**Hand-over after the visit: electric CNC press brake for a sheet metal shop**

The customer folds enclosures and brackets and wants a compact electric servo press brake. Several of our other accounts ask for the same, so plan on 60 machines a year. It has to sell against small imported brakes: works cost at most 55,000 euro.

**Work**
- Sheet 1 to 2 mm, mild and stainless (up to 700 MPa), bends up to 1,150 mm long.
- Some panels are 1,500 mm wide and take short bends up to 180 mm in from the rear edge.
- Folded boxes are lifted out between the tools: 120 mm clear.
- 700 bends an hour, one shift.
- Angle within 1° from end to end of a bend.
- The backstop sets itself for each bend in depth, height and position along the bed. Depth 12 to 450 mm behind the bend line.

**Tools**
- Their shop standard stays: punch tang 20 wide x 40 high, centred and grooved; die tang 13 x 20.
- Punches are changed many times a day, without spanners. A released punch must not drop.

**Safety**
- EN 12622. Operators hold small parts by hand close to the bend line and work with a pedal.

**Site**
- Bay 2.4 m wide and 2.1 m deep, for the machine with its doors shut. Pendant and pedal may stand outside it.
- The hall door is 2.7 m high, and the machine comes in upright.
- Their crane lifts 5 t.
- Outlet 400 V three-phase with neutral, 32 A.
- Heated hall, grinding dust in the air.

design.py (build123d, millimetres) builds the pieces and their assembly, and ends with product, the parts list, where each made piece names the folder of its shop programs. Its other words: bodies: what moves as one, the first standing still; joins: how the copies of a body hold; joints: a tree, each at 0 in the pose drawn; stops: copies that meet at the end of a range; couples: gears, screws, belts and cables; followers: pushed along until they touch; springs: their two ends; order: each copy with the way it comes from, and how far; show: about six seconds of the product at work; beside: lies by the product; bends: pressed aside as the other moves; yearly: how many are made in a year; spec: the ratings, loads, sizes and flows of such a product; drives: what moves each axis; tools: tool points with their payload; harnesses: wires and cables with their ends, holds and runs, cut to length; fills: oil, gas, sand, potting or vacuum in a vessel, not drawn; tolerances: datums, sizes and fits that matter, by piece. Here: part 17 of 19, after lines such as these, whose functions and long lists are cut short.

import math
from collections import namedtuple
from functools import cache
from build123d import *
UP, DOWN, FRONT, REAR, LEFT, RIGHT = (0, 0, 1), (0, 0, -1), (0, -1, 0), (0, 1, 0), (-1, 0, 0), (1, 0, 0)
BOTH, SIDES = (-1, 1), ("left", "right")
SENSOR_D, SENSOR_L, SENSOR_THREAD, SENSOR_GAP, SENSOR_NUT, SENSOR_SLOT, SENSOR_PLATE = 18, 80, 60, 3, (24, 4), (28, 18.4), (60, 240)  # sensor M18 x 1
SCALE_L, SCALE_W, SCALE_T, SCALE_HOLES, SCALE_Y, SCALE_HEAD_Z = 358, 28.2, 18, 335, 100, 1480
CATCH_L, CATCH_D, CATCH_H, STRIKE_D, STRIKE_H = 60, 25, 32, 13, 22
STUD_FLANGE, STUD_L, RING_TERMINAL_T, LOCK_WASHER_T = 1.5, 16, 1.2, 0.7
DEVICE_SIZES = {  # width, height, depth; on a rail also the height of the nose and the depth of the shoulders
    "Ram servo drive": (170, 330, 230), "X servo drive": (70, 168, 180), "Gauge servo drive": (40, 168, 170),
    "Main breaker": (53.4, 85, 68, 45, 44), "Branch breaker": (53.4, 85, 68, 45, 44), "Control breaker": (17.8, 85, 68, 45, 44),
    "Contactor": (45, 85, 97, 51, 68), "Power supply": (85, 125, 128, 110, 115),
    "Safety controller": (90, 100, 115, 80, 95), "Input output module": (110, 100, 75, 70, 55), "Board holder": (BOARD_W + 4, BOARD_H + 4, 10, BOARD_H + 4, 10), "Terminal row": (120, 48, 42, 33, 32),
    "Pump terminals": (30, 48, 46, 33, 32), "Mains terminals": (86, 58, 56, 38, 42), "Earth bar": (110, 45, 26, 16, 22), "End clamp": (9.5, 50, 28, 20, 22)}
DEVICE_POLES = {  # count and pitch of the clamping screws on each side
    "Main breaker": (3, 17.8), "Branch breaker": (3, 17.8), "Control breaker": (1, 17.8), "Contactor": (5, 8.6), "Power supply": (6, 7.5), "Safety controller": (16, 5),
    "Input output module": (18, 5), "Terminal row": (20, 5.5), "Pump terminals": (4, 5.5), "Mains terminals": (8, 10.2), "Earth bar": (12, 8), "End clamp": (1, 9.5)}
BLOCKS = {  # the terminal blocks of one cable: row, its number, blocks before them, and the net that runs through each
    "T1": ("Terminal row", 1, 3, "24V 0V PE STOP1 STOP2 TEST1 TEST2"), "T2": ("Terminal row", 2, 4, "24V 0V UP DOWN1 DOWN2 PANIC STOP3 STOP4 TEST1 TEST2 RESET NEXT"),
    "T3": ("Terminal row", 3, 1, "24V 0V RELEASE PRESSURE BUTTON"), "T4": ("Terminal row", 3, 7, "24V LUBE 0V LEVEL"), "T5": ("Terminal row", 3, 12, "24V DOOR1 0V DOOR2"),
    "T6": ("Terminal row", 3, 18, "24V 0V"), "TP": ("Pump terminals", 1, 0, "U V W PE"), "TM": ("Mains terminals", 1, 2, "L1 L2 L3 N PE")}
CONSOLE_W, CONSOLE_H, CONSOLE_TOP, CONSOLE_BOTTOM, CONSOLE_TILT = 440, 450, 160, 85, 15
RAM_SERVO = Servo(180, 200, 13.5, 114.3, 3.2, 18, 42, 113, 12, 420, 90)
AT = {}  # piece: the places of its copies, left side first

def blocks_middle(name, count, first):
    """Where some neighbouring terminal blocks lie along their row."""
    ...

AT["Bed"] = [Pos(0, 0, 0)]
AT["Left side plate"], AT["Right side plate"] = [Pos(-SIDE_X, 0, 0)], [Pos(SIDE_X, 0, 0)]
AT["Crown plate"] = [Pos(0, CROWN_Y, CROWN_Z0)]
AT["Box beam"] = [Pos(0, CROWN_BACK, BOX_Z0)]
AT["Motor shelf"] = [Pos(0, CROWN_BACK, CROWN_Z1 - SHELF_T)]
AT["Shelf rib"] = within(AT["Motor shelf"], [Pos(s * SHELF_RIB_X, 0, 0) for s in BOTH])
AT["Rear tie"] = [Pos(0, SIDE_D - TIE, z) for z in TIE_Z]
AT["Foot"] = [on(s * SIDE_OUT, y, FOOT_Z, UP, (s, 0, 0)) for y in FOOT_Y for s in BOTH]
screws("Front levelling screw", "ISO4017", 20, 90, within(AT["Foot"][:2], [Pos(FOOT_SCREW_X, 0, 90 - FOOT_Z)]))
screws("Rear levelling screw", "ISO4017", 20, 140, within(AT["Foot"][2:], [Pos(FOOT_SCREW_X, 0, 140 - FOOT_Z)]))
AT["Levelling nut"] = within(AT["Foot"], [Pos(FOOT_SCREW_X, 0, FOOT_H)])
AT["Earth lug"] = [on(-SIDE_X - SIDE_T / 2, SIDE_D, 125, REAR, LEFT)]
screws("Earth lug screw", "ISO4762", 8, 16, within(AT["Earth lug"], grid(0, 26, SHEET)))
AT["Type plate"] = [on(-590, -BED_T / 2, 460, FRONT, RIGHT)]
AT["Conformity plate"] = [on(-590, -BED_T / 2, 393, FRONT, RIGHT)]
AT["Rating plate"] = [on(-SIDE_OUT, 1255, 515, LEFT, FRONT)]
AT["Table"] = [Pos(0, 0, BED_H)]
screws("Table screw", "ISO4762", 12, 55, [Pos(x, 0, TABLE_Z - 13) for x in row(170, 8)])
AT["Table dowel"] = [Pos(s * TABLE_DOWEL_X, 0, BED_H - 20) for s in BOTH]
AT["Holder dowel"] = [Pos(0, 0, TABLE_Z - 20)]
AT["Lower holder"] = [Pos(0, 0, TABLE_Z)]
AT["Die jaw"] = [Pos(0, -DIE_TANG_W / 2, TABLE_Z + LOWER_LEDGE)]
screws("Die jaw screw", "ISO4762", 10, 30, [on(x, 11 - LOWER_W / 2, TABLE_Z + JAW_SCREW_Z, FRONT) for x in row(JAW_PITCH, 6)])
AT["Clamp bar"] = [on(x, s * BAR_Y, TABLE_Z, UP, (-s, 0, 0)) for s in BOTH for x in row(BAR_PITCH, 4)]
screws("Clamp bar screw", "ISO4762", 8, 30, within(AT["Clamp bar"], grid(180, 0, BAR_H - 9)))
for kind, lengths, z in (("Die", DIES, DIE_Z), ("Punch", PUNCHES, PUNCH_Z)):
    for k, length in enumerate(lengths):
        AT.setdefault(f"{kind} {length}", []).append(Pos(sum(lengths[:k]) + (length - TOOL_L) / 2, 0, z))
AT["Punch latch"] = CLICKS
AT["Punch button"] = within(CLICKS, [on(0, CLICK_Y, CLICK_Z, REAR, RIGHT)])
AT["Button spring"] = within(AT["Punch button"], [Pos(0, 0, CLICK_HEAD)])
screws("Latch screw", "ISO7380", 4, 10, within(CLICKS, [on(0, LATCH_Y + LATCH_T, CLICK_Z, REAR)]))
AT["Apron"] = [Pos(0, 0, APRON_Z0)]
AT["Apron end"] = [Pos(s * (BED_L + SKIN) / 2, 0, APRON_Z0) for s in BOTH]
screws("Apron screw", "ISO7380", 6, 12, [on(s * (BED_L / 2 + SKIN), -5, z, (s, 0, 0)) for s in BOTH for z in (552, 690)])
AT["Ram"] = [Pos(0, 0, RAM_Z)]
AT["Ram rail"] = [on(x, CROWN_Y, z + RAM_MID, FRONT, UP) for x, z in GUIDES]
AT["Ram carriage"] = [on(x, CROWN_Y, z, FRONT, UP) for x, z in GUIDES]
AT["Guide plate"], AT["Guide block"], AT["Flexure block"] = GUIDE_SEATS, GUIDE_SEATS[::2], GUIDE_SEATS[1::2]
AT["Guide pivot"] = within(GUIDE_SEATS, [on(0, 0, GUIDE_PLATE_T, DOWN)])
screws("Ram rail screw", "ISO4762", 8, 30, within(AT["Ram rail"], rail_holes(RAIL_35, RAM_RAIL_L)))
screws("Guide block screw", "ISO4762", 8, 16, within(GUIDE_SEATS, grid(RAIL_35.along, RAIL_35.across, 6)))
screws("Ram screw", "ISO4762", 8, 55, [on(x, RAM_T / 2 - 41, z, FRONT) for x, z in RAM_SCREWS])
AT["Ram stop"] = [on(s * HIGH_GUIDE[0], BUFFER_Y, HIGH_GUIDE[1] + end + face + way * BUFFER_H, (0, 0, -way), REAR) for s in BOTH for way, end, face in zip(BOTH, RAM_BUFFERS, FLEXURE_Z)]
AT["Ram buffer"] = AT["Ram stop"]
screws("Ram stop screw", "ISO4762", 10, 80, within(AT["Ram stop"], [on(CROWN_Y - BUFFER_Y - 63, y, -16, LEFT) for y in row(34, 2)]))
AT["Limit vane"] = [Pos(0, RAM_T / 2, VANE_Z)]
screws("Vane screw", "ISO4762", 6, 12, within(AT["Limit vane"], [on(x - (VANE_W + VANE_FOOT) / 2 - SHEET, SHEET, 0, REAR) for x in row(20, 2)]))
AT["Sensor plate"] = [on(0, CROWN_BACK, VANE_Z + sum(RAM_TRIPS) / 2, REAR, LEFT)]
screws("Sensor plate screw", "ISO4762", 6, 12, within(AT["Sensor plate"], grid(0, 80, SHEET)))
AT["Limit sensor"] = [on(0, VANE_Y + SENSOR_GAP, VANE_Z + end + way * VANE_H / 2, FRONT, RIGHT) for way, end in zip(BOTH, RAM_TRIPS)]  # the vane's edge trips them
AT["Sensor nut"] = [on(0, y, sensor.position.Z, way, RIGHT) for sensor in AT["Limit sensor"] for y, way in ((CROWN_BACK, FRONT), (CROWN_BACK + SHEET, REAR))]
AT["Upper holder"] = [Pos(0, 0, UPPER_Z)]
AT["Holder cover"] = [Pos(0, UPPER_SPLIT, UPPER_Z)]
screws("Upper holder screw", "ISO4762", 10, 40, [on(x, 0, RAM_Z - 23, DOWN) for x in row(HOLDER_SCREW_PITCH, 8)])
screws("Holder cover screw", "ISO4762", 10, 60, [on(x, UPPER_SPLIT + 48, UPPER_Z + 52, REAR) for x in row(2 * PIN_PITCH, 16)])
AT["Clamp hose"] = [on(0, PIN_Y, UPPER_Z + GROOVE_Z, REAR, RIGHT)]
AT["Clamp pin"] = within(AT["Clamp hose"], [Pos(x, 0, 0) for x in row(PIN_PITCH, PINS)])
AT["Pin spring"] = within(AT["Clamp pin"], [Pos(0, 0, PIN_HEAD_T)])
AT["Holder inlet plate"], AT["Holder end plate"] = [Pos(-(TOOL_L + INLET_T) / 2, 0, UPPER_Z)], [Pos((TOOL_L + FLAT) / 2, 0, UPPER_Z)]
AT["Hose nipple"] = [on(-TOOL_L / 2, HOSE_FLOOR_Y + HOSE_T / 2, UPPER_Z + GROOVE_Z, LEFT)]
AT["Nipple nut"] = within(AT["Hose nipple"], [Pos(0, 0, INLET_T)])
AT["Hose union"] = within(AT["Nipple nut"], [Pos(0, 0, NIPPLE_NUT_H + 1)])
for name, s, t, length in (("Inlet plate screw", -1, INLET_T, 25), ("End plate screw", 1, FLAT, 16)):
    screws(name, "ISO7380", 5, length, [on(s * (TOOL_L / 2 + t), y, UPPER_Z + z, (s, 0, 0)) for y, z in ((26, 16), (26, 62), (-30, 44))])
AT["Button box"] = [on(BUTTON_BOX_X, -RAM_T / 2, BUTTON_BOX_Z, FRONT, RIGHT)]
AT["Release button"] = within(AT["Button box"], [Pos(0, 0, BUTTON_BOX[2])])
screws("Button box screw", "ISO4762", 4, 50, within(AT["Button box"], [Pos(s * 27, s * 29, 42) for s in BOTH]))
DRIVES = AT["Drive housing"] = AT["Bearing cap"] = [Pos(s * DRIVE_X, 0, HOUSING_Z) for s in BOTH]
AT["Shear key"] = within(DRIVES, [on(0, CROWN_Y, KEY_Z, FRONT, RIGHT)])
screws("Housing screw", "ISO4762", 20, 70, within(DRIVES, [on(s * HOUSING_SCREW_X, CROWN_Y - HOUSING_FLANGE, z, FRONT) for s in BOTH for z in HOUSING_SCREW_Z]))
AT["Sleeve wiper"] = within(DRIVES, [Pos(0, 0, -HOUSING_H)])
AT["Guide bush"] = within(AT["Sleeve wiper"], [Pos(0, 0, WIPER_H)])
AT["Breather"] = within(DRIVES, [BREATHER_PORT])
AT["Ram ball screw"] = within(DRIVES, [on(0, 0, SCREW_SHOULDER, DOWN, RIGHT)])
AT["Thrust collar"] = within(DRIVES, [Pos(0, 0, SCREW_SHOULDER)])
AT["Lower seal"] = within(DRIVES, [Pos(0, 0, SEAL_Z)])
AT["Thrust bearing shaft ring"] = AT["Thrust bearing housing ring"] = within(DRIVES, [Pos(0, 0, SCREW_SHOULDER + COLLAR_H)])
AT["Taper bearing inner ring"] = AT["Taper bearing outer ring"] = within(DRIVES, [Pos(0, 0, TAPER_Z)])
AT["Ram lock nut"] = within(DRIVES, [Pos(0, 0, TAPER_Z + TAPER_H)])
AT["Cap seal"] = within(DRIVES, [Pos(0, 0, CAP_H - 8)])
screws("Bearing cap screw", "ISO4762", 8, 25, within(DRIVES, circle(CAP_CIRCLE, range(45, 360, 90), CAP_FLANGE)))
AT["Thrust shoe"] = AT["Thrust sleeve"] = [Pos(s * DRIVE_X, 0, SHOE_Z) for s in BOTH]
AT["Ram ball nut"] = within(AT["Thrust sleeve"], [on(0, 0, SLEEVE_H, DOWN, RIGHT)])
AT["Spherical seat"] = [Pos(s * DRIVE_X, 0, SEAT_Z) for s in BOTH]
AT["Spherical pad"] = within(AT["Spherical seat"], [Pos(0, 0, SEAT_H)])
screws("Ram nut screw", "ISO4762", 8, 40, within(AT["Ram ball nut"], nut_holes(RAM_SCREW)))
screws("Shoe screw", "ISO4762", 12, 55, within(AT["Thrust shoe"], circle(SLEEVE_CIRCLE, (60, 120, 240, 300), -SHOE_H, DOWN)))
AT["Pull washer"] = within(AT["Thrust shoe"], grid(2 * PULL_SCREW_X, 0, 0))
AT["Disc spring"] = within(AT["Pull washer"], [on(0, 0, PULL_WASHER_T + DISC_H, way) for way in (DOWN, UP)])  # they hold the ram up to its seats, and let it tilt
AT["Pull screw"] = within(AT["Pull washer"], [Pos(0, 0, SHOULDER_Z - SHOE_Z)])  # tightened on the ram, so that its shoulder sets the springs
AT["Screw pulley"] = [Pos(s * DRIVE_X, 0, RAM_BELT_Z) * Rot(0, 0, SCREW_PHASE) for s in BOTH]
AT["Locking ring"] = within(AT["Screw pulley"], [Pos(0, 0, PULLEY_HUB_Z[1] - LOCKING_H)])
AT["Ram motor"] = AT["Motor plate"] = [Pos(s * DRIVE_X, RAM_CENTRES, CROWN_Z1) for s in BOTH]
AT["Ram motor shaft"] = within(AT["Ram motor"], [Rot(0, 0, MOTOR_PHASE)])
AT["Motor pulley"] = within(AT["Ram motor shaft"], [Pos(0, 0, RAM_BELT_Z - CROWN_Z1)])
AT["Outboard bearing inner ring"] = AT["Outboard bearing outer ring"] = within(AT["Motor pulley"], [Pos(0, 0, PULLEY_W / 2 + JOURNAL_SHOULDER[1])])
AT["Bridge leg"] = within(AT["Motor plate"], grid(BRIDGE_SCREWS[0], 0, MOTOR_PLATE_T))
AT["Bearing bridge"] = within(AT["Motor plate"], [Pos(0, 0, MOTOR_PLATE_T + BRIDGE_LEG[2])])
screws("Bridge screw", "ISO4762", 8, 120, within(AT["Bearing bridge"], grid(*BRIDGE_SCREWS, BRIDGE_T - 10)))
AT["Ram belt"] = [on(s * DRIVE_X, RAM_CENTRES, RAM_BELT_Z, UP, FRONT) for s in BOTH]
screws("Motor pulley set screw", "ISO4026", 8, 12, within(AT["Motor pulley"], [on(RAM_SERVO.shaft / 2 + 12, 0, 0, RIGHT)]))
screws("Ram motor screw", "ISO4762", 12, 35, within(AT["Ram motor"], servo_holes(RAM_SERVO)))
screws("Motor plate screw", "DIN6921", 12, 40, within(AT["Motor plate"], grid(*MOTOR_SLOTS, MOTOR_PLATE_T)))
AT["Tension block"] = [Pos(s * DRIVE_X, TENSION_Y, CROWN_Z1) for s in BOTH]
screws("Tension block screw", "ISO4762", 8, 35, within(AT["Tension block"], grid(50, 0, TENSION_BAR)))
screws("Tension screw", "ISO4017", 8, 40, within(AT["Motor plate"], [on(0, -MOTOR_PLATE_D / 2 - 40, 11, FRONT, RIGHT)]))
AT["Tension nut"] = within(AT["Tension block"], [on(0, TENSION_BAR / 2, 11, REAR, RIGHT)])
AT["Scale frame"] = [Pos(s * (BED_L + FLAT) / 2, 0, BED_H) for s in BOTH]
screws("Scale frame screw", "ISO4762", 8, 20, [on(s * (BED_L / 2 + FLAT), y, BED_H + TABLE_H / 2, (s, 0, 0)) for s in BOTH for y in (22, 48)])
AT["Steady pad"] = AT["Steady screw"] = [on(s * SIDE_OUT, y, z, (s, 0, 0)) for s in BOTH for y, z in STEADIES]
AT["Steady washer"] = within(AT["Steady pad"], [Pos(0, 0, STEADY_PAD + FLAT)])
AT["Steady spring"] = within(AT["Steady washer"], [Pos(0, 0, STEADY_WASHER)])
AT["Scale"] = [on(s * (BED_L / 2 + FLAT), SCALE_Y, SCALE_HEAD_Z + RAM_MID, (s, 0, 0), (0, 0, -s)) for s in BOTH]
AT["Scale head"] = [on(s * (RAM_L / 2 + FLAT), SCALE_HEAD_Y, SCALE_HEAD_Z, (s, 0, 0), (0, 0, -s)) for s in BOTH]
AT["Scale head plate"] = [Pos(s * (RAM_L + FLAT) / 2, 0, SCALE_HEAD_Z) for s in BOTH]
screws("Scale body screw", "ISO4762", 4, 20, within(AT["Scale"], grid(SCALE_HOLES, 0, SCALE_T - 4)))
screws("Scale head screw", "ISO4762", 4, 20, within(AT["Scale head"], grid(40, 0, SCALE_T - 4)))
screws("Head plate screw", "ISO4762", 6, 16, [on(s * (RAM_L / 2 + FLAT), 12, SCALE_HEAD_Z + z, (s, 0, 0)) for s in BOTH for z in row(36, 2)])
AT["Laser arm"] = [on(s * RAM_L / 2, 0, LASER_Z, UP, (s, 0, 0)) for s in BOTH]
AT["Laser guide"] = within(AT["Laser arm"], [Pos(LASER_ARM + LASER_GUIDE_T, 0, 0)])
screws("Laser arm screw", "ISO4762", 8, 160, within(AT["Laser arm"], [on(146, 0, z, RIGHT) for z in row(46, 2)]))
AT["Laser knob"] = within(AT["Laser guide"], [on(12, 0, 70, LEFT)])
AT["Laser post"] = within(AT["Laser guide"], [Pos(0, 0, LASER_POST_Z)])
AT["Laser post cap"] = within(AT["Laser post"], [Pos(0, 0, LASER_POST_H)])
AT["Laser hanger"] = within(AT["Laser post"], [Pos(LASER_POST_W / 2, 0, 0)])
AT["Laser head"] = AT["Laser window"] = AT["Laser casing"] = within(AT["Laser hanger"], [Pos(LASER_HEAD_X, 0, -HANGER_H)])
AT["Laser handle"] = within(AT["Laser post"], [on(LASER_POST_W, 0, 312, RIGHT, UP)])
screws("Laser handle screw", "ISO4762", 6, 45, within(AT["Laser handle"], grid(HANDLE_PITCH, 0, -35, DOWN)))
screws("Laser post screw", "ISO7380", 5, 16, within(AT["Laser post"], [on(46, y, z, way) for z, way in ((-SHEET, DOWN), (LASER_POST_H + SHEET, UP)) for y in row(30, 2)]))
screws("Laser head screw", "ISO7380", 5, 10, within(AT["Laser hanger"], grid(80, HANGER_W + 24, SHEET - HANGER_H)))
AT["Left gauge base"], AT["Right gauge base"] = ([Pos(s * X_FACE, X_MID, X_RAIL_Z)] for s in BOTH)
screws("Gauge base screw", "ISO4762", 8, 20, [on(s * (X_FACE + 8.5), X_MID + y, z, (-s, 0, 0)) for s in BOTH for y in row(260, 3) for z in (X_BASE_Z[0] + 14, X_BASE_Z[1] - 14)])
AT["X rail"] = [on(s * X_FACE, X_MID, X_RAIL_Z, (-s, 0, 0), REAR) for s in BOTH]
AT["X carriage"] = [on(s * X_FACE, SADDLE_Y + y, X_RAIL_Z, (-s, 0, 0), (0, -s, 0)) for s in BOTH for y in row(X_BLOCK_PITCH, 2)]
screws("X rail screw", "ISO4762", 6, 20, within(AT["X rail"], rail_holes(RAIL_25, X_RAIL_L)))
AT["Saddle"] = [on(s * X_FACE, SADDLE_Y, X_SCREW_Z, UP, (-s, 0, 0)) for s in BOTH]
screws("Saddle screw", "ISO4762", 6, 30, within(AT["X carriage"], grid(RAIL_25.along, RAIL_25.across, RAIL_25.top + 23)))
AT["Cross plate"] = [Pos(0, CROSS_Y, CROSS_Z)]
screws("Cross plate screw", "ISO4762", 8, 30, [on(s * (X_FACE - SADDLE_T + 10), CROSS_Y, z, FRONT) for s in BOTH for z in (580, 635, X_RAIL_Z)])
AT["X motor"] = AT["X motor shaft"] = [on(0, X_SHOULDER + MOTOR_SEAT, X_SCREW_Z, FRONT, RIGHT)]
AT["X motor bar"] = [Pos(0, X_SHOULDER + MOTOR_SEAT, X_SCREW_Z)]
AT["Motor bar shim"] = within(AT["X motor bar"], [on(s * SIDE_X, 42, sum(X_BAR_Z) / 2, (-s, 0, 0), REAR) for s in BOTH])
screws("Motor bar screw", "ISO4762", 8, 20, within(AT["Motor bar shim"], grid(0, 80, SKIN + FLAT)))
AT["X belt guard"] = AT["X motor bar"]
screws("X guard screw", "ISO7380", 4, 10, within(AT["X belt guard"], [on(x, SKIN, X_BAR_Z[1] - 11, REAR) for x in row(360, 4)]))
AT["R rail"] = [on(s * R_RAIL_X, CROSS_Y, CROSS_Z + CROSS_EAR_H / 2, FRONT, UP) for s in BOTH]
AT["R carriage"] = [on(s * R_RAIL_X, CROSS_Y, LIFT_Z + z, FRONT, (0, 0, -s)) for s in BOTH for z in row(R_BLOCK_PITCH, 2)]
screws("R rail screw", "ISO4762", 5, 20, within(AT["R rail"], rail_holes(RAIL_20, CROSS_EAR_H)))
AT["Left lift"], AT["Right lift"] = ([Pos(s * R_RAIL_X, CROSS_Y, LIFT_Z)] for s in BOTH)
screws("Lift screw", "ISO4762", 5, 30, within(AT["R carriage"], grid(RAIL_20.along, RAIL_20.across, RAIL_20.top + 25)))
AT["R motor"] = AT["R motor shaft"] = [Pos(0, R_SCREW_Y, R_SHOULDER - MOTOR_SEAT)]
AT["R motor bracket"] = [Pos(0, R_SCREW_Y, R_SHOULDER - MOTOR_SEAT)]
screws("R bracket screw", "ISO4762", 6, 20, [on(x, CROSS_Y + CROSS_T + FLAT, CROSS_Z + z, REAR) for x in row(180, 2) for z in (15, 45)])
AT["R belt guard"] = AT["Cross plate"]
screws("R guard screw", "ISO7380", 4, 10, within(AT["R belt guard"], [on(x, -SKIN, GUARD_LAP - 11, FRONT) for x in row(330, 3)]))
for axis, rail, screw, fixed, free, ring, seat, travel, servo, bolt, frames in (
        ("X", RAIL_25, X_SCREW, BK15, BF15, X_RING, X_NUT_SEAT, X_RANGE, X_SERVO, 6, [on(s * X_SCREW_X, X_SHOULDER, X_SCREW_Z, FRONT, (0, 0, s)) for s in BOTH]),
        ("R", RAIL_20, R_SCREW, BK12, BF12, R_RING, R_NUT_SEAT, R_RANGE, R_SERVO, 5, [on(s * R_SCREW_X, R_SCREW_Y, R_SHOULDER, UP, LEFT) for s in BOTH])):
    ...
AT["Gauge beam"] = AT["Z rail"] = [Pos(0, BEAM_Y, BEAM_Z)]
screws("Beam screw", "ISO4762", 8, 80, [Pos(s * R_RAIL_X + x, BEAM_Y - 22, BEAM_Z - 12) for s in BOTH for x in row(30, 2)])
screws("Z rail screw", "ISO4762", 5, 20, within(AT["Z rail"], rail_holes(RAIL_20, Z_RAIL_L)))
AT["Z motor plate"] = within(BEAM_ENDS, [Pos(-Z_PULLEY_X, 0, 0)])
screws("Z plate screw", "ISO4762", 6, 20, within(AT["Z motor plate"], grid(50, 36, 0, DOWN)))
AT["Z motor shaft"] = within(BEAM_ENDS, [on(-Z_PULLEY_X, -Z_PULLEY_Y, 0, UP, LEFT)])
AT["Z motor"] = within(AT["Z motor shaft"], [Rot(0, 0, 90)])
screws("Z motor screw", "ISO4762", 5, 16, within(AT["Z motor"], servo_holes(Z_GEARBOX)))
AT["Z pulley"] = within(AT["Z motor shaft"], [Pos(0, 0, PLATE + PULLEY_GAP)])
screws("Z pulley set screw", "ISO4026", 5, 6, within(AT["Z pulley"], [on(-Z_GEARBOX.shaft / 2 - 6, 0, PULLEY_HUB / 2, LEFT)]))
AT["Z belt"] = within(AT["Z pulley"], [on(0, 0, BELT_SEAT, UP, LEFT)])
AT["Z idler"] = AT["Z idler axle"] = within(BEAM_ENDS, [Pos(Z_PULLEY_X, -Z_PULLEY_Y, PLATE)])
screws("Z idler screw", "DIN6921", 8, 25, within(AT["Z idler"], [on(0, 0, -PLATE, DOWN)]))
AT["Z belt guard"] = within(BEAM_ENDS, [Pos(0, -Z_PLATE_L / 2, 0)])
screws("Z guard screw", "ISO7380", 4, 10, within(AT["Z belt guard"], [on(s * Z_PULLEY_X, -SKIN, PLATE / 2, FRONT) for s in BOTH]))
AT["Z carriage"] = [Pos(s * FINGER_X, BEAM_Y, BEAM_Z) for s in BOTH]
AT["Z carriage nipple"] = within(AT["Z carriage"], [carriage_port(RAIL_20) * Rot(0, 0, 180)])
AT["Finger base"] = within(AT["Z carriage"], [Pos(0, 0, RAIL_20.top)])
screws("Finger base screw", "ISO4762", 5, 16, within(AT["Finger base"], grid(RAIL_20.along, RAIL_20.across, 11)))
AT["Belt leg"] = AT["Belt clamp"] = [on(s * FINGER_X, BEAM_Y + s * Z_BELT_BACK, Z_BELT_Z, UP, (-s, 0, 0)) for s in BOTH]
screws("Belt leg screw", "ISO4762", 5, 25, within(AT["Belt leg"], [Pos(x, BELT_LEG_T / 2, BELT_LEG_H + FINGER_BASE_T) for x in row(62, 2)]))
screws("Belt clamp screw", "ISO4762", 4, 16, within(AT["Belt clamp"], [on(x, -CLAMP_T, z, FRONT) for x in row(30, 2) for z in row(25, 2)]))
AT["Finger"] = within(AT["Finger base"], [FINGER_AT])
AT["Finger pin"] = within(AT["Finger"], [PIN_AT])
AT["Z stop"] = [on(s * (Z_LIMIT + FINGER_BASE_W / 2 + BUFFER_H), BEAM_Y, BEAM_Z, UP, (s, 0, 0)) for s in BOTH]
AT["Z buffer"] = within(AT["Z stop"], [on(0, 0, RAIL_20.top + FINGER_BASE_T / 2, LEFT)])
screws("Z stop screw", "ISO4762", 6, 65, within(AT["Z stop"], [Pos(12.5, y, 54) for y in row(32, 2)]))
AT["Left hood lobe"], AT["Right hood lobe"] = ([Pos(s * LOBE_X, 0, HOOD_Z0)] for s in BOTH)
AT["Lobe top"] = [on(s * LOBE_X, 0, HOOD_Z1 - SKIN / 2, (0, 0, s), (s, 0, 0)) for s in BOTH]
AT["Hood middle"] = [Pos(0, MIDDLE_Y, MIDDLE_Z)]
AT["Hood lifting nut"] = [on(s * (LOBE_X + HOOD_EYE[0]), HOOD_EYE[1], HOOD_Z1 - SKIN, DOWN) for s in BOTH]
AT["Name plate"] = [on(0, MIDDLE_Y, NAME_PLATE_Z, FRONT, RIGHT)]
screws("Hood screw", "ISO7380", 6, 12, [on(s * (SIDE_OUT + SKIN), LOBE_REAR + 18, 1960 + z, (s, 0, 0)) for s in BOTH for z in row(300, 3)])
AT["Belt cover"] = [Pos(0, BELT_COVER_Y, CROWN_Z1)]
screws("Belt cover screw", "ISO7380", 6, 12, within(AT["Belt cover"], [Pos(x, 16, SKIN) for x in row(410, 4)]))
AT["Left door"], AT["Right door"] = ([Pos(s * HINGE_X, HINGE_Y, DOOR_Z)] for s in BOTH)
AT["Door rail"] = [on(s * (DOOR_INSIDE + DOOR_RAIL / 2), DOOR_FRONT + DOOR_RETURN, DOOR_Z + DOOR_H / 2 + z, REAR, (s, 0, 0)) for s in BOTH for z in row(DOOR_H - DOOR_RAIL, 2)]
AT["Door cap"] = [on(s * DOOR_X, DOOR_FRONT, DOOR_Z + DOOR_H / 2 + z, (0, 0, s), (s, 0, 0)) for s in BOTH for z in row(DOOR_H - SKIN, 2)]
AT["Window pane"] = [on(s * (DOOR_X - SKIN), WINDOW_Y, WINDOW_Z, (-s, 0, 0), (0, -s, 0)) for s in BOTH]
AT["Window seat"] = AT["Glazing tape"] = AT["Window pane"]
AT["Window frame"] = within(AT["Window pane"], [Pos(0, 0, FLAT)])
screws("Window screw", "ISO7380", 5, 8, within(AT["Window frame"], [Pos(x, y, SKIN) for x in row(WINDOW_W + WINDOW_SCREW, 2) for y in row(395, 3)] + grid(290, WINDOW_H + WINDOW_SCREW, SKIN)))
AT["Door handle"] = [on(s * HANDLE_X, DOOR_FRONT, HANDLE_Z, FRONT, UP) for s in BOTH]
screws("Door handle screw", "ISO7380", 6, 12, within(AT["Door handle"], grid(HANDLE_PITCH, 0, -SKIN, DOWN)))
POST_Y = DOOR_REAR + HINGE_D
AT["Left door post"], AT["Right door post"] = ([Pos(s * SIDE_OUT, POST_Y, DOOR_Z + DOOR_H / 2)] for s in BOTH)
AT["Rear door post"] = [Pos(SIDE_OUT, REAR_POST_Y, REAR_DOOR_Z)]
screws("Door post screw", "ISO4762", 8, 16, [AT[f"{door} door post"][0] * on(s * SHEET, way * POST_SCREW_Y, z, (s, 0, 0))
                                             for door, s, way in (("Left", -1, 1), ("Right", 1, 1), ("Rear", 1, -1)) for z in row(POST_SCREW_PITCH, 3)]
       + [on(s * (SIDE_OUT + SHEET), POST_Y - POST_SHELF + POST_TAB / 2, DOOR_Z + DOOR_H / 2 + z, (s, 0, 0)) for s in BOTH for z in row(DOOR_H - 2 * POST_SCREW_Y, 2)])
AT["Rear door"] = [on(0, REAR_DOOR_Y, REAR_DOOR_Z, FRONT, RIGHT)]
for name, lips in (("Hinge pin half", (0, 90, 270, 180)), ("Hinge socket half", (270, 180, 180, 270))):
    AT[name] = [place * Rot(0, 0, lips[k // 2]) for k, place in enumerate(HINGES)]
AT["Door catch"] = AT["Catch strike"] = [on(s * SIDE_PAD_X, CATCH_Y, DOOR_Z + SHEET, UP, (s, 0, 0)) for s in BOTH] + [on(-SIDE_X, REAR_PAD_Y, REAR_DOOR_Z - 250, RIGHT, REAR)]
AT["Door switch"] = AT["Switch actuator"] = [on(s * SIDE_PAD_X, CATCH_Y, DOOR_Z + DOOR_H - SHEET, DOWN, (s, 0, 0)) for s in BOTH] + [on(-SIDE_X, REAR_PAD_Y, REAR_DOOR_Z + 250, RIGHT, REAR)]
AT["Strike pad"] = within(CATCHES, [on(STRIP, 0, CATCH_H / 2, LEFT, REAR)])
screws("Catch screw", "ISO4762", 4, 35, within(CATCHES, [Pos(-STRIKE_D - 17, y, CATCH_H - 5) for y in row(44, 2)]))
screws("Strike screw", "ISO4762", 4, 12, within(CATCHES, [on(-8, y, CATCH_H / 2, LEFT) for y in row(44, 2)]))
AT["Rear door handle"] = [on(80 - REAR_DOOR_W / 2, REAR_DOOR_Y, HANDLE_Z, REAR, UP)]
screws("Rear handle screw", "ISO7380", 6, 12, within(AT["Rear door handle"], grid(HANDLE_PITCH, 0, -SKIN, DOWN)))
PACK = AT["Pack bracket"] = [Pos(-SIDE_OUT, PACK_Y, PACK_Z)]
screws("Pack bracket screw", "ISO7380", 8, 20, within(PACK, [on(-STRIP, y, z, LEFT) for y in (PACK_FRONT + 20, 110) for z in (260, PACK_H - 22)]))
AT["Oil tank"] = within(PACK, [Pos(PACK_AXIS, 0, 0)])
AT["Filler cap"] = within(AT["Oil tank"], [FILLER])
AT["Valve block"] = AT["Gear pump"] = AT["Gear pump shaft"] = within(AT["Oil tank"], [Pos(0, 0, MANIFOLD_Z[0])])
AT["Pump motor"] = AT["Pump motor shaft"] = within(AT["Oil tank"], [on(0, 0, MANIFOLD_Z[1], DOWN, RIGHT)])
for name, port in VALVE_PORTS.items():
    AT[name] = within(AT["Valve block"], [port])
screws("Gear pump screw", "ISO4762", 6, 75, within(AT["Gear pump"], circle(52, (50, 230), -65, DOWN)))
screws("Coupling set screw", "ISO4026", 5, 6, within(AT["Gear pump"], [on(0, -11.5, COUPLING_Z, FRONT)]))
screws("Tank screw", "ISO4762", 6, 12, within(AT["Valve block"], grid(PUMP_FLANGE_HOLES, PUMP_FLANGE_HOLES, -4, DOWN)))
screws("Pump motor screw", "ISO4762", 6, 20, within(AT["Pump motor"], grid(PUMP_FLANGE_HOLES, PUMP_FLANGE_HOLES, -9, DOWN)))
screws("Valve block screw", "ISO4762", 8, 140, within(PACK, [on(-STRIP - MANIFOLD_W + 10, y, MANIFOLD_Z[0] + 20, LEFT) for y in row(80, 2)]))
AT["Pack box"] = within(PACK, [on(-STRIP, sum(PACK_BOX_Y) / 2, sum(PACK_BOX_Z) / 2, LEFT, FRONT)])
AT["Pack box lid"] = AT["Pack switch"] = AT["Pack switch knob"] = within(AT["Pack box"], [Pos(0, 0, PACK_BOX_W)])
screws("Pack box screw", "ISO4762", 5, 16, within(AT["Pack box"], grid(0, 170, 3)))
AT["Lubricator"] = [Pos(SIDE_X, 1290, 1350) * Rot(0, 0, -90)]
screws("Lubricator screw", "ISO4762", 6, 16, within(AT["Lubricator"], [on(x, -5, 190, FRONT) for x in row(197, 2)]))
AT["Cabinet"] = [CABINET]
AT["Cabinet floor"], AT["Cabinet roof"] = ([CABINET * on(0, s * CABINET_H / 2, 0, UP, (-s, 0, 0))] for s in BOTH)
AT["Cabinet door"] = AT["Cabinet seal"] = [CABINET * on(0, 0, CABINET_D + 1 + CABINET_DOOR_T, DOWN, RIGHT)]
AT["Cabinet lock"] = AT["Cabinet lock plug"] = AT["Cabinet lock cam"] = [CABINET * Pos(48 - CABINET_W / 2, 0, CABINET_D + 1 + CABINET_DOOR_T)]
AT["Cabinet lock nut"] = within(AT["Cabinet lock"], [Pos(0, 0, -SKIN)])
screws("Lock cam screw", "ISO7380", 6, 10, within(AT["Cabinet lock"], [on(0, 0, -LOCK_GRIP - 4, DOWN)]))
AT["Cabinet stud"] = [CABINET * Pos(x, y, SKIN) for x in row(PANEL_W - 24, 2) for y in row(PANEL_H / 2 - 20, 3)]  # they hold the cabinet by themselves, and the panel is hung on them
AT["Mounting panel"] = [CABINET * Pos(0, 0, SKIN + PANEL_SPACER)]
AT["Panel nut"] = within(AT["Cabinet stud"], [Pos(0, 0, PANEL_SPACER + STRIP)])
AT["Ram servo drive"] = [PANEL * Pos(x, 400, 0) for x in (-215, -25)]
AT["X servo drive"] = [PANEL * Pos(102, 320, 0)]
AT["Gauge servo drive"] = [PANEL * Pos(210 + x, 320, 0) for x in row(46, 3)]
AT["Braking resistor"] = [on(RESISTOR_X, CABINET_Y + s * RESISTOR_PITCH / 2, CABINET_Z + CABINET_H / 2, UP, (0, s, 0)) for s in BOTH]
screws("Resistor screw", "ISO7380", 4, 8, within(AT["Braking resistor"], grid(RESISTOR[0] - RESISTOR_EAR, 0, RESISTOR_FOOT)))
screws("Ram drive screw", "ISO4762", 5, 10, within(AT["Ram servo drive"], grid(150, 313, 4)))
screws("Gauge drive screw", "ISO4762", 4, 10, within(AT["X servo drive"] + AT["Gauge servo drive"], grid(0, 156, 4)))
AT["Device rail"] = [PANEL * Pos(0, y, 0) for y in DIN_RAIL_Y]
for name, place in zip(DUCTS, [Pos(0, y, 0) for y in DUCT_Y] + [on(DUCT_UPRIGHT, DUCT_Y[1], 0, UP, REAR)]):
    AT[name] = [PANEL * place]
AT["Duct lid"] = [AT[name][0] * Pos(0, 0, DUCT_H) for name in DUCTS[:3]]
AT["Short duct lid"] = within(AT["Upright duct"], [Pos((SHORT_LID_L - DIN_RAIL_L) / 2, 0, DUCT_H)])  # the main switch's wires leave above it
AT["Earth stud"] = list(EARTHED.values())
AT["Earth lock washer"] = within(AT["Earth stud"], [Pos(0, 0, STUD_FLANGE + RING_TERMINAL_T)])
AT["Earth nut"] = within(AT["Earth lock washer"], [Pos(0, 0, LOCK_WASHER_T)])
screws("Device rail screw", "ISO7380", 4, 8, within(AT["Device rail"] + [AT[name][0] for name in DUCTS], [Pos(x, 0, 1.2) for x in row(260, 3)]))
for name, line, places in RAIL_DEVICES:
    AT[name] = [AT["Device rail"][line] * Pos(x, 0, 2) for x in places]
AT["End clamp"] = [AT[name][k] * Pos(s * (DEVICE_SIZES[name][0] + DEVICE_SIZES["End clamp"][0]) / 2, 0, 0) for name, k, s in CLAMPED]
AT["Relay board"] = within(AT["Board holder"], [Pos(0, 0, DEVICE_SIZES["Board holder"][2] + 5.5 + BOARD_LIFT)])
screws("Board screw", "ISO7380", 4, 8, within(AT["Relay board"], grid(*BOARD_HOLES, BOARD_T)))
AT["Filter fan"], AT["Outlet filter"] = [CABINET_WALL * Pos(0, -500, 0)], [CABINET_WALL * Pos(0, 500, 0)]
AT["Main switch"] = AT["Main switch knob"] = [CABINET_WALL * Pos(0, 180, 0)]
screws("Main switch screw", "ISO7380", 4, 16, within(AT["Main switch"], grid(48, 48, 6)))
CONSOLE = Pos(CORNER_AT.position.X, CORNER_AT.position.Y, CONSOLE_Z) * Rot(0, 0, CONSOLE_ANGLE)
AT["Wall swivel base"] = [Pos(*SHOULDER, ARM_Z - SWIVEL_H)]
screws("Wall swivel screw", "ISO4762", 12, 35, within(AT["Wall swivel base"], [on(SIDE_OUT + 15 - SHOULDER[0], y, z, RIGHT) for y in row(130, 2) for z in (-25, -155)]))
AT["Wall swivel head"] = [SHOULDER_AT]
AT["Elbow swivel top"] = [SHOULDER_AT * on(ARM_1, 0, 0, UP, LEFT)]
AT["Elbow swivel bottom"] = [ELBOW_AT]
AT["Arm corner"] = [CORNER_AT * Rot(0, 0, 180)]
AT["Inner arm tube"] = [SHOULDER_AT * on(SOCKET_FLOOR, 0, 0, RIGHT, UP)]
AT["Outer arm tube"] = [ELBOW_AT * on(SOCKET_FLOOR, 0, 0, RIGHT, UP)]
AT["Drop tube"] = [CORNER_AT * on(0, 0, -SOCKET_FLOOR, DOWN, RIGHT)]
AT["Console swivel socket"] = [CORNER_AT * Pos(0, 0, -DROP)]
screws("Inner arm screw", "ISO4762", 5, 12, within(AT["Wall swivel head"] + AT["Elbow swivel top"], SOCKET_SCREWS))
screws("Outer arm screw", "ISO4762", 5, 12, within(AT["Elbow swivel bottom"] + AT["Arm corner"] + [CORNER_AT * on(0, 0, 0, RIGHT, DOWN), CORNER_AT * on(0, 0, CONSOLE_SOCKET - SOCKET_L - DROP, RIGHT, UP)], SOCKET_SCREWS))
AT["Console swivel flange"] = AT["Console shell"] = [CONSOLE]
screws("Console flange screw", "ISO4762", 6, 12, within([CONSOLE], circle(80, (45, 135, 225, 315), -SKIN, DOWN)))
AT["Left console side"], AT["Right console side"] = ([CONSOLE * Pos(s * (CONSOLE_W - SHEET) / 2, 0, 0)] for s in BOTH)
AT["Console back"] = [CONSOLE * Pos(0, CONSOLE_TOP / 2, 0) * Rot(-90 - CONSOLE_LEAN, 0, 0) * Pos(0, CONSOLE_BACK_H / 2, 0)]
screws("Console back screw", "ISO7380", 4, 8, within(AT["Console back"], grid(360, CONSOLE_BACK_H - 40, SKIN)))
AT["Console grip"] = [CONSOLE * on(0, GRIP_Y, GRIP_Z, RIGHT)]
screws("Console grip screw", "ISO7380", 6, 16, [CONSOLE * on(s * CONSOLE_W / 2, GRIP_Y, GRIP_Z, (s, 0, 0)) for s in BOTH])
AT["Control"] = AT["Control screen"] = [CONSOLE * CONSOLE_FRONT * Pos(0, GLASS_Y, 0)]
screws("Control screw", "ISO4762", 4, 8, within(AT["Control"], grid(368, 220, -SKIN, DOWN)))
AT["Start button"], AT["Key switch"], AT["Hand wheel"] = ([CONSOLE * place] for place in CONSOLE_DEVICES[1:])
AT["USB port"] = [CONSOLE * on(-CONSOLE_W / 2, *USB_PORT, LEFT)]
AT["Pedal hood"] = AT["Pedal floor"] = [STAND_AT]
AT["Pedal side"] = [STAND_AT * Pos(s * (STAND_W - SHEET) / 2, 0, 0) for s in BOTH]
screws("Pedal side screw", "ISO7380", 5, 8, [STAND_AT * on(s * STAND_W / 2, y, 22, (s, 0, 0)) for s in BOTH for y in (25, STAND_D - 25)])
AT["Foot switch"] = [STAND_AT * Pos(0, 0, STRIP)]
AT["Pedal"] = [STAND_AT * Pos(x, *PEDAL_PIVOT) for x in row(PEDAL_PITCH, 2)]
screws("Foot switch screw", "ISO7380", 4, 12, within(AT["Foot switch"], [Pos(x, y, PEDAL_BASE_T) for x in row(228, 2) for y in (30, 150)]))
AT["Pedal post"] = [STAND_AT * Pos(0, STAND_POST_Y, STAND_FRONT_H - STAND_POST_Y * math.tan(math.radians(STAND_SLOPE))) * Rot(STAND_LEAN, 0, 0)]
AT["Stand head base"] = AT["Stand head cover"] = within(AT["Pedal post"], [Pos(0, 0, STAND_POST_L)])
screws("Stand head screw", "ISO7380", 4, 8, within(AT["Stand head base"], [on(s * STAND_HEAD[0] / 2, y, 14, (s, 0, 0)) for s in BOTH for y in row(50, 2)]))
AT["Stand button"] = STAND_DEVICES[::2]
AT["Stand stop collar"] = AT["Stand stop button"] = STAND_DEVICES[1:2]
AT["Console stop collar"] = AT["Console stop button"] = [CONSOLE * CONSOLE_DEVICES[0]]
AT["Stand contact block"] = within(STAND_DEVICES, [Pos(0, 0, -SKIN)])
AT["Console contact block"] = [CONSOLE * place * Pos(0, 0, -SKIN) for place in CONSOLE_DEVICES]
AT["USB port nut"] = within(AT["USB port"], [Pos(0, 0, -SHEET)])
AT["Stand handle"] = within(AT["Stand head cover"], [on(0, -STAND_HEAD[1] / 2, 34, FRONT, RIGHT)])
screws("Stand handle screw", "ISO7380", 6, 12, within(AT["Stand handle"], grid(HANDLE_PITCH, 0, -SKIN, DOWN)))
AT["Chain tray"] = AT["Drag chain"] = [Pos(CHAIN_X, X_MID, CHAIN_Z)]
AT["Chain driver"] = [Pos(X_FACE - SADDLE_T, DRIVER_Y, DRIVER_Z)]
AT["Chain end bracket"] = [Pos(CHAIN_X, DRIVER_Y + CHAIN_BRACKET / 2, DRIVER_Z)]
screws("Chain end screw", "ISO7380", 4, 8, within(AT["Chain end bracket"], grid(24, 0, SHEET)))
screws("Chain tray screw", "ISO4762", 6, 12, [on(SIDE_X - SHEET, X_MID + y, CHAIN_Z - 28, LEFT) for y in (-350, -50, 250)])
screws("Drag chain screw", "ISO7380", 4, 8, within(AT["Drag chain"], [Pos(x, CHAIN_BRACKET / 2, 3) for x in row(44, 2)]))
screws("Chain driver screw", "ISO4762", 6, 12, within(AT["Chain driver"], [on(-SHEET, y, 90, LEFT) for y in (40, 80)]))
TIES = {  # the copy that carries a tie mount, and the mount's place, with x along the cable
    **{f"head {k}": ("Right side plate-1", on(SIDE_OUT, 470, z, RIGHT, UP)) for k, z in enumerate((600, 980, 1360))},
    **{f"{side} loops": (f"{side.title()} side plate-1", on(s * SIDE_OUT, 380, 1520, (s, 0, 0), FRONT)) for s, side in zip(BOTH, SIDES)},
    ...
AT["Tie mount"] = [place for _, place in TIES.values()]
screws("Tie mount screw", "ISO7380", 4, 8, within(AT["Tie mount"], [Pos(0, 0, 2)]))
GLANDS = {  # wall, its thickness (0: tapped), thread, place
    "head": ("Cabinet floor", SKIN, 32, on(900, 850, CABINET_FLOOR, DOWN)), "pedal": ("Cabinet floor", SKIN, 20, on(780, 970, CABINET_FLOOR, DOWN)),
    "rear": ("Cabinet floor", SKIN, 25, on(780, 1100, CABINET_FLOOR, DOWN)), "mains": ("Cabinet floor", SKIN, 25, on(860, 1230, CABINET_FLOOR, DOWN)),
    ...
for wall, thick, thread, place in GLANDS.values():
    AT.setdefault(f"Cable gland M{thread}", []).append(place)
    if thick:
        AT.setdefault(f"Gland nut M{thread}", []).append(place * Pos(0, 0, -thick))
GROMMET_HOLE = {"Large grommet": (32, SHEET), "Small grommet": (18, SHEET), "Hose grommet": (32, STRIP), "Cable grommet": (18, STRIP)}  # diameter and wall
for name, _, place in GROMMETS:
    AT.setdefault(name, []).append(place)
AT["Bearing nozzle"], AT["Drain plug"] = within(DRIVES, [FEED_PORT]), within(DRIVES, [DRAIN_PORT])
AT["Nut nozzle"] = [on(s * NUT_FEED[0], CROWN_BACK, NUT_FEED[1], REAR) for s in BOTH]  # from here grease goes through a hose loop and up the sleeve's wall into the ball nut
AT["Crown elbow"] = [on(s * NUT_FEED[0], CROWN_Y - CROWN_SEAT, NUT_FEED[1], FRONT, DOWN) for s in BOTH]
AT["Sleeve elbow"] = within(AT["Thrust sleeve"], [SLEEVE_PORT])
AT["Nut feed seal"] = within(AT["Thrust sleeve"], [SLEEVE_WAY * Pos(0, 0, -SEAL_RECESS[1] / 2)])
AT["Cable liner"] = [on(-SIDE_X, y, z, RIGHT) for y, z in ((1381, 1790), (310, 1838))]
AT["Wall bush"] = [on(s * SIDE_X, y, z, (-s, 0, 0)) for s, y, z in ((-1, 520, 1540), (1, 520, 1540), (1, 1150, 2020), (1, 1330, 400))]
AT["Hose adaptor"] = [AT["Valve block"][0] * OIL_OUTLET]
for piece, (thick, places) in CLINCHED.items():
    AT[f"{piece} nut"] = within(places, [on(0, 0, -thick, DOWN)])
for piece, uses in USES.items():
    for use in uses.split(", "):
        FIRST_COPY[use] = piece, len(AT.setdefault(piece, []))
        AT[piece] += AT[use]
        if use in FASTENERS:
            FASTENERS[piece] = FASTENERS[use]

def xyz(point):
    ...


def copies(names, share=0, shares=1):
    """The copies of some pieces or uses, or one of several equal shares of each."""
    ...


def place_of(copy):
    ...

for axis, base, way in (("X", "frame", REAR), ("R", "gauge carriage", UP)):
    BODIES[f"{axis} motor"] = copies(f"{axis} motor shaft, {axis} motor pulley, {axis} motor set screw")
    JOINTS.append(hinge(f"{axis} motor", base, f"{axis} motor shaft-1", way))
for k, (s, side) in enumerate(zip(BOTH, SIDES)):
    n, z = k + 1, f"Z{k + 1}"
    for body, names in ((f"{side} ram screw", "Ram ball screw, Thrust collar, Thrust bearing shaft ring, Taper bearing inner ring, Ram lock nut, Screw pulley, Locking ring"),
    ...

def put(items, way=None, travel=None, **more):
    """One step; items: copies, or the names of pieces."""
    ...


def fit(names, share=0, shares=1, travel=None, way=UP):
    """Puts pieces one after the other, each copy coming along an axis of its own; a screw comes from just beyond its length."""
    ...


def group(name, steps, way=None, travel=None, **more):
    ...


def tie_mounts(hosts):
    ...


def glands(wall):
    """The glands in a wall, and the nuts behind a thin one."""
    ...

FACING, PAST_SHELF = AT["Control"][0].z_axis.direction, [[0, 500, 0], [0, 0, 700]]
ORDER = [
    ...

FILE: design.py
    *group("console", [*put("Console shell"), *put("Console shell nut", path=[xyz(AT["Console back"][0].z_axis.direction * -15), xyz(CONSOLE.x_axis.direction * CONSOLE_W)]),
                       *fit("Left console side", way=LEFT), *fit("Right console side", way=RIGHT), *put("Console grip", DOWN, 50), *fit("Console grip screw"),
                       *put("Console stop collar, Console stop button", FACING, 30), *fit("Start button, Key switch, Hand wheel, USB port"),
                       *put("USB port nut", path=[xyz(CONSOLE.x_axis.direction * 100), [0, 0, 100], xyz(CONSOLE.y_axis.direction * 300)]),
                       *put("Console contact block", path=[xyz(FACING * -14), xyz(AT["Control"][0].y_axis.direction * 100), xyz(FACING * -200)])], DOWN, 50),
    *fit("Console flange screw"), *put("Control, Control screen", FACING, 100), *tie_mounts("Control"), *fit("Control screw, Console back, Console back screw"),
    # Pedal stand
    *group("pedal stand", [
        *put("Pedal hood"), *put(["Pedal side-1"], LEFT, 20), *put(["Pedal side-2"], RIGHT, 20), *fit("Pedal post"), *glands("Pedal hood"),
        *group("stand head base", put("Stand head base") + [step for k, s in enumerate(BOTH) for step in put(copies("Stand head base nut", k, 2), path=[[-10 * s, 0, 0], [0, 0, 40]])], UP, 60),
        *group("pedals", put("Pedal floor") + put("Foot switch, Pedal", UP, 50) + fit("Foot switch screw"), DOWN, 100), *fit("Pedal side screw"),
        *group("stand head", [*put("Stand head cover"), *fit("Stand handle, Stand handle screw, Stand button"), *put("Stand stop collar, Stand stop button", AT["Pedal post"][0].z_axis.direction, 30),
                              *fit("Stand contact block", way=DOWN)], AT["Pedal post"][0].z_axis.direction, 60), *fit("Stand head screw")], UP, 100),
    # Ready for the cables and hoses
    *fit(", ".join(["Hose adaptor", *GROMMET_HOLE]), travel=30),
]


# ================================================================ cables and hoses
# Supplies: 3 x 400 V with neutral and earth, 21 A, through the main switch; 230 V for the gauge drives; 24 V 20 A from the power supply.
# Breakers: Q1 (25 A) for the ram drives, Q2 (6 A) for the gauge drives, Q3 (6 A) for pump and power supply, F1 and F2 (6 A) for controls and brakes.
# Cores under 0.5 mm2 are fed only from the current-limited ports of the safety controller and the input output module. The fan: terminal row 3, harness Fan.
# K1 and K2 feed the ram drives in series; their mirror contacts lead back to the safety controller, which won't restart if one has stuck.
# Their make contacts, in series too, feed the brakes' relays, so either contactor alone lets the brakes fall; the safety controller reads this supply and both ram brakes' voltage back.
# The safety controller is on the bus for pedal, reset, mute point and ram speed. It stops the ram through the drives' quick stop input HALT, and then takes their torque away.
# F2 also feeds the ram drives' logic (0.8 A each) ahead of the contactors, so that they keep the bus and the scales' count while a door is open.
# The release valve's relay has a supply of its own, and each output of the relay board has a fuse.
# Ram motors (14 A) with brakes and encoders: ram drives and relay board, harnesses Y1 and Y2; their braking resistors (6 A): harnesses Resistor 1 and 2.
# Gauge motors (1.5 to 4 A): gauge drives, harness Gauge.
# Scales: the second encoder inputs of the ram drives, which stop if Y1 and Y2 differ by 1 mm. Limit sensors: input output module; laser heads and side door switches: safety controller; harness Head.
# Pump motor (0.6 A): pump terminals and a cable of its own. Release valve, pressure switch, lubricator and rear door switch: terminal row 3. Harnesses Rear, Pump, Valve, Pressure and Button.
# Control, buttons and stop button on the console: terminal row 1, and a screened bus cable to the input output module; harness Pendant.
# Pedals and the stand's buttons: terminal row 2, harnesses Pedal and Stand.
# Earth: from the mains terminals to the studs of panel, cabinet and frame and to the earth bar, from there a wire to each drive, and on to its motor and resistor; a strap bonds the cabinet door.
HARNESSES = []
CORE_COLOURS = ("brown", "white", "black", "grey", "pink", "red", "violet", "green", "yellow", "orange", "turquoise")
NET_COLOURS = {"PE": "green-yellow", "N": "blue", "0V": "blue", "L2": "black", "L3": "grey", "V": "black", "W": "grey"}
CABLES = {  # kind, diameter, amps, nets from pin 1 on; sensor plugs M8 and M12 to IEC 60947-5-2: 24 V on pin 1, 0 V on 3, a normally closed output on 2
    "ram motor": ("4x2.5+4x0.5 screened hybrid servo cable", 14.6, 14, "U V W PE BR+ BR- D+ D-"), "gauge motor": ("4x0.75+4x0.25 screened hybrid chain cable", 9, 4, "U V W PE BR+ BR- D+ D-"),
    "scale": ("8x0.25 screened chain cable", 6.8, 0.1, "5V 0V A+ A- B+ B- Z+ Z-"), "laser": ("8x0.25 screened chain cable", 6.8, 0.2, "24V 0V OSSD1 OSSD2 MUTE TEST RX TX"),
    "door": ("4x0.34 cable", 5.2, 0.1, "24V OSSD1 0V OSSD2"), "rear door": ("4x0.5 cable", 5.7, 0.1, "24V OSSD1 0V OSSD2"),
    "signal": ("4x0.5 cable", 5.7, 1.3, "24V IN 0V OUT"), "button": ("4x0.5 light grey flex cable", 5.7, 0.1, "24V IN 0V OUT"),
    "pedal": ("12x0.5 flex cable", 9, 0.1, "24V 0V UP DOWN1 DOWN2 PANIC STOP1 STOP2 TEST1 TEST2 RESET NEXT"),
    "pendant": ("12x0.5 flex robot cable", 9, 1.7, "24V 0V PE STOP1 STOP2 TEST1 TEST2"), "bus": ("4x0.34 screened twisted pair robot cable", 7.5, 0.1, "TX+ RX+ TX- RX-"),
    "pack": ("5x0.5 cable", 6.2, 0.8, "24V 0V RELEASE PRESSURE BUTTON"), "mains": ("5x6 cable", 14.8, 21, "L1 L2 L3 N PE"), "pump": ("4x0.75 cable", 6.4, 0.6, "U V W PE"),
    "resistor": ("3x2.5 silicone cable", 9, 6, "B1 B2 PE"),
    "oil": ("black hydraulic hose DN8", 16, 0, ""), "lubricant": ("PA hose 4x2.5", 4, 0, ""), "service": ("USB cable", 3.5, 0.5, ""), "sensor": ("3x0.25 cable", 4.1, 0.1, "24V OUT 0V"),
}


def end(copy, by, point, out, row=None, **more):
    """An end at a point of a copy, all in the piece's own coordinates."""
    place = place_of(copy)
    turn = lambda way: xyz((place * Pos(way)).position - place.position)
    return {"on": copy, "by": by, "at": xyz((place * Pos(point)).position), "out": turn(out), **({"row": turn(row)} if row else {}), **more}


def terminals(copy, count, first=0, side=-1):
    """The lower (-1) or upper (1) side of some neighbouring blocks of a row."""
    name = copy.rsplit("-", 1)[0]
    return end(copy, "ferrule", (blocks_middle(name, count, first), side * DEVICE_SIZES[name][1] / 2, 22), (0, side, 0), RIGHT, pitch=DEVICE_POLES[name][1])


def blocks(key, side=-1):
    """A cable enters its blocks from below, the panel's wires from above."""
    name, number, first, nets = BLOCKS[key]
    return terminals(f"{name}-{number}", len(nets.split()), first, side)


def core_colours(nets):
    spare = (colour for colour in CORE_COLOURS if colour not in map(NET_COLOURS.get, nets))
    return [NET_COLOURS.get(net) or next(spare) for net in nets]


def harness(name, ends, runs, cables, breakouts=None, **more):
    """cables: (kind, from, to). A run names ends, ties, glands ('... gland') and breakouts; a tie's hold lies half its bundle above the mount."""
    links = [pair for run in runs for stops in [[s for s in (run["via"] if isinstance(run, dict) else run) if isinstance(s, str)]] for pair in zip(stops, stops[1:])]

    def way(a, b, last=None):
        onward = (way(q, b, a) for link in links for p, q in (link, link[::-1]) if p == a and q != last)
        return [a] if a == b else next(([a] + rest for rest in onward if rest), None)

    holds = {key: {"at": list(at), "along": list(along)} for key, (at, along) in (breakouts or {}).items()}
    for key in sorted({key for link in links for key in link} - set(ends) - set(holds)):
        if key in TIES:
            sizes = [CABLES[kind][1] for kind, a, b in cables if key in way(a, b)]
            bundle, place = math.hypot(*sizes) * (1.2 if sizes[1:] else 1), TIES[key][1]
            holds[key] = {"tie": f"Tie mount-{list(TIES).index(key) + 1}", "at": xyz((place * Pos(0, 0, 9.2 + bundle / 2)).position), "along": xyz(place.x_axis.direction)}
        else:
            _, _, thread, place = GLANDS[key.removesuffix(" gland")]
            holds[key] = {"by": f"Cable gland M{thread}-{AT[f'Cable gland M{thread}'].index(place) + 1}", "at": xyz((place * Pos(0, 0, 12)).position), "along": xyz(place.z_axis.direction)}
    HARNESSES.append({"name": name, "ends": ends, "holds": holds, "runs": runs, **more, "cables": [
        {"kind": text, "d": d, "from": a, "to": b, "cores": [[f"{b} {net}", str(k + 1), str(k + 1), core_colours(nets.split())[k], amps if k < 3 else min(amps, 0.5)] for k, net in enumerate(nets.split())]}
        for kind, a, b in cables for text, d, amps, nets in [CABLES[kind]]]})


def servo_socket(copy, servo, by, gearbox=0, **more):
    return end(copy, by, (0, 0.65 * servo.square, -0.55 * servo.length - gearbox), REAR, **more)


def earth_ring(n, out):
    return end(f"Earth stud-{n}", "ring M6", (0, 0, STUD_FLANGE), out, UP)


def drive_terminals(copy, top):
    return end(copy, "ferrule", (0, top, 115), REAR, UP, pitch=6)


harness("Y1", {"drive": drive_terminals("Ram servo drive-2", 147), "Y1": servo_socket("Ram motor-1", RAM_SERVO, "M23 8", exit=list(RIGHT))},
        [["drive", 111, "Y1 gland", 305, [800, 975, 1985], "Y1 plate gland", 745, [520, 880, 2070], [440, 600, 2220], "shelf 0", 382, "shelf 1", 480, "Y1"]], [("ram motor", "drive", "Y1")])
harness("Y2", {"drive": drive_terminals("Ram servo drive-1", 147), "Y2": servo_socket("Ram motor-2", RAM_SERVO, "M23 8")},
        [["drive", 111, "Y2 gland", 300, [800, 815, 1985], "Y2 plate gland", 445, [540, 760, 2035], "Y2"]], [("ram motor", "drive", "Y2")])

harness("Head", {
    **{key: end("Safety controller-1", "M12 8" if y > 0 else "M8 4", (x, y, 120.5), UP, fitted_in_place=True, keyed="labels") for key, x, y in (("S1", -11, 20), ("S2", 11, 20), ("S3", -11, -20), ("S4", 11, -20))},
    **{key: end(f"Ram servo drive-{n}", "M12 8", (x, -147, 200), FRONT, fitted_in_place=True, keyed="labels") for key, n, x in (("E1", 2, -60), ("E2", 1, 60))},
    **{key: end("Input output module-1", "M8 4", (30, y, 80.5), UP, fitted_in_place=True, keyed="labels") for key, y in (("E3", -15), ("E4", 15))},
    **{key: end(f"Limit sensor-{n}", "M12 4", (0, 0, -SENSOR_L), DOWN, fitted_in_place=True, keyed="length") for n, key in ((1, "bottom limit"), (2, "top limit"))},
    **{f"{side} scale": end(f"Scale head-{k + 1}", "M8 8", (28 * s, 0, SCALE_T / 2), (s, 0, 0), fitted_in_place=True) for k, (s, side) in enumerate(zip(BOTH, SIDES))},
    **{f"{side} head": end(f"Laser head-{k + 1}", "M12 8", (70, 0, 0), UP, fitted_in_place=True) for k, side in enumerate(SIDES)},
    **{f"{side} door": end(f"Door switch-{k + 1}", "M8 4", (-27, -s * CATCH_L / 2, CATCH_H / 2), (0, -s, 0), fitted_in_place=True, keyed="length") for k, (s, side) in enumerate(zip(BOTH, SIDES))}},
    [*([key, length, "fan"] for key, length in (("S1", 265), ("S2", 260), ("S3", 225), ("S4", 220), ("E3", 265), ("E4", 295))),
     ["E1", 230, "scales"], ["E2", 225, "scales"], ["scales", 390, "fan"],
     ["box 1", 275, "limits"], ["limits", 345, [-100, 430, 1830], "bottom limit"], ["limits", 460, "top limit"],
     {"cover": "ties", "via": ["fan", 305, "head gland", 665, [880, 780, 390], [780, 640, 390], [770, POST_Y, 390], [735, 485, 450], "head 0", 382, "head 1", 382, "head 2"]},
     ["head 2", 480, [760, 490, 1480], [900, 540, 1565], [985, 515, 1583], "right door"], ["head 2", 230, [708, 455, 1490], "right loops"],
     {"cover": "ties", "via": ["head 2", 530, [745, 505, 1480], [700, 520, 1540], [640, 520, 1540], "box 0", 422, "box 1", 422, "box 2"]},
     ["box 2", 480, [-640, 520, 1540], [-700, 520, 1540], [-735, 470, 1530], "left loops"],
     ["box 2", 1230, [-520, 445, 1640], [-560, 440, 1810], [-600, 330, 1836], [-650, 310, 1838], [-690, 310, 1838], [-755, 350, 1808], [-785, 420, 1741], [-800, 485, 1646], [-800, 505, 1600],
      [-850, 520, 1535], [-975, 520, 1570], "left door"],
     *(run for s, side in zip(BOTH, SIDES) for run in ([f"{side} loops", 630, [s * 740, 280, 1470], [s * 750, 235, 1370], [s * 745, 150, 1310], [s * 722, 82, 1380], f"{side} scale"],
                                                      [f"{side} loops", 760, [s * 790, 290, 1560], [s * 900, 170, 1540], [s * 945, 60, 1400], f"{side} laser", 140, f"{side} head"]))],
    [("laser", "S1", "left head"), ("laser", "S2", "right head"), ("door", "S3", "left door"), ("door", "S4", "right door"), ("scale", "E1", "left scale"), ("scale", "E2", "right scale"),
     ("sensor", "E3", "bottom limit"), ("sensor", "E4", "top limit")],
    {"fan": ((925, 840, 780), DOWN), "scales": ((915, 890, 1150), DOWN)})
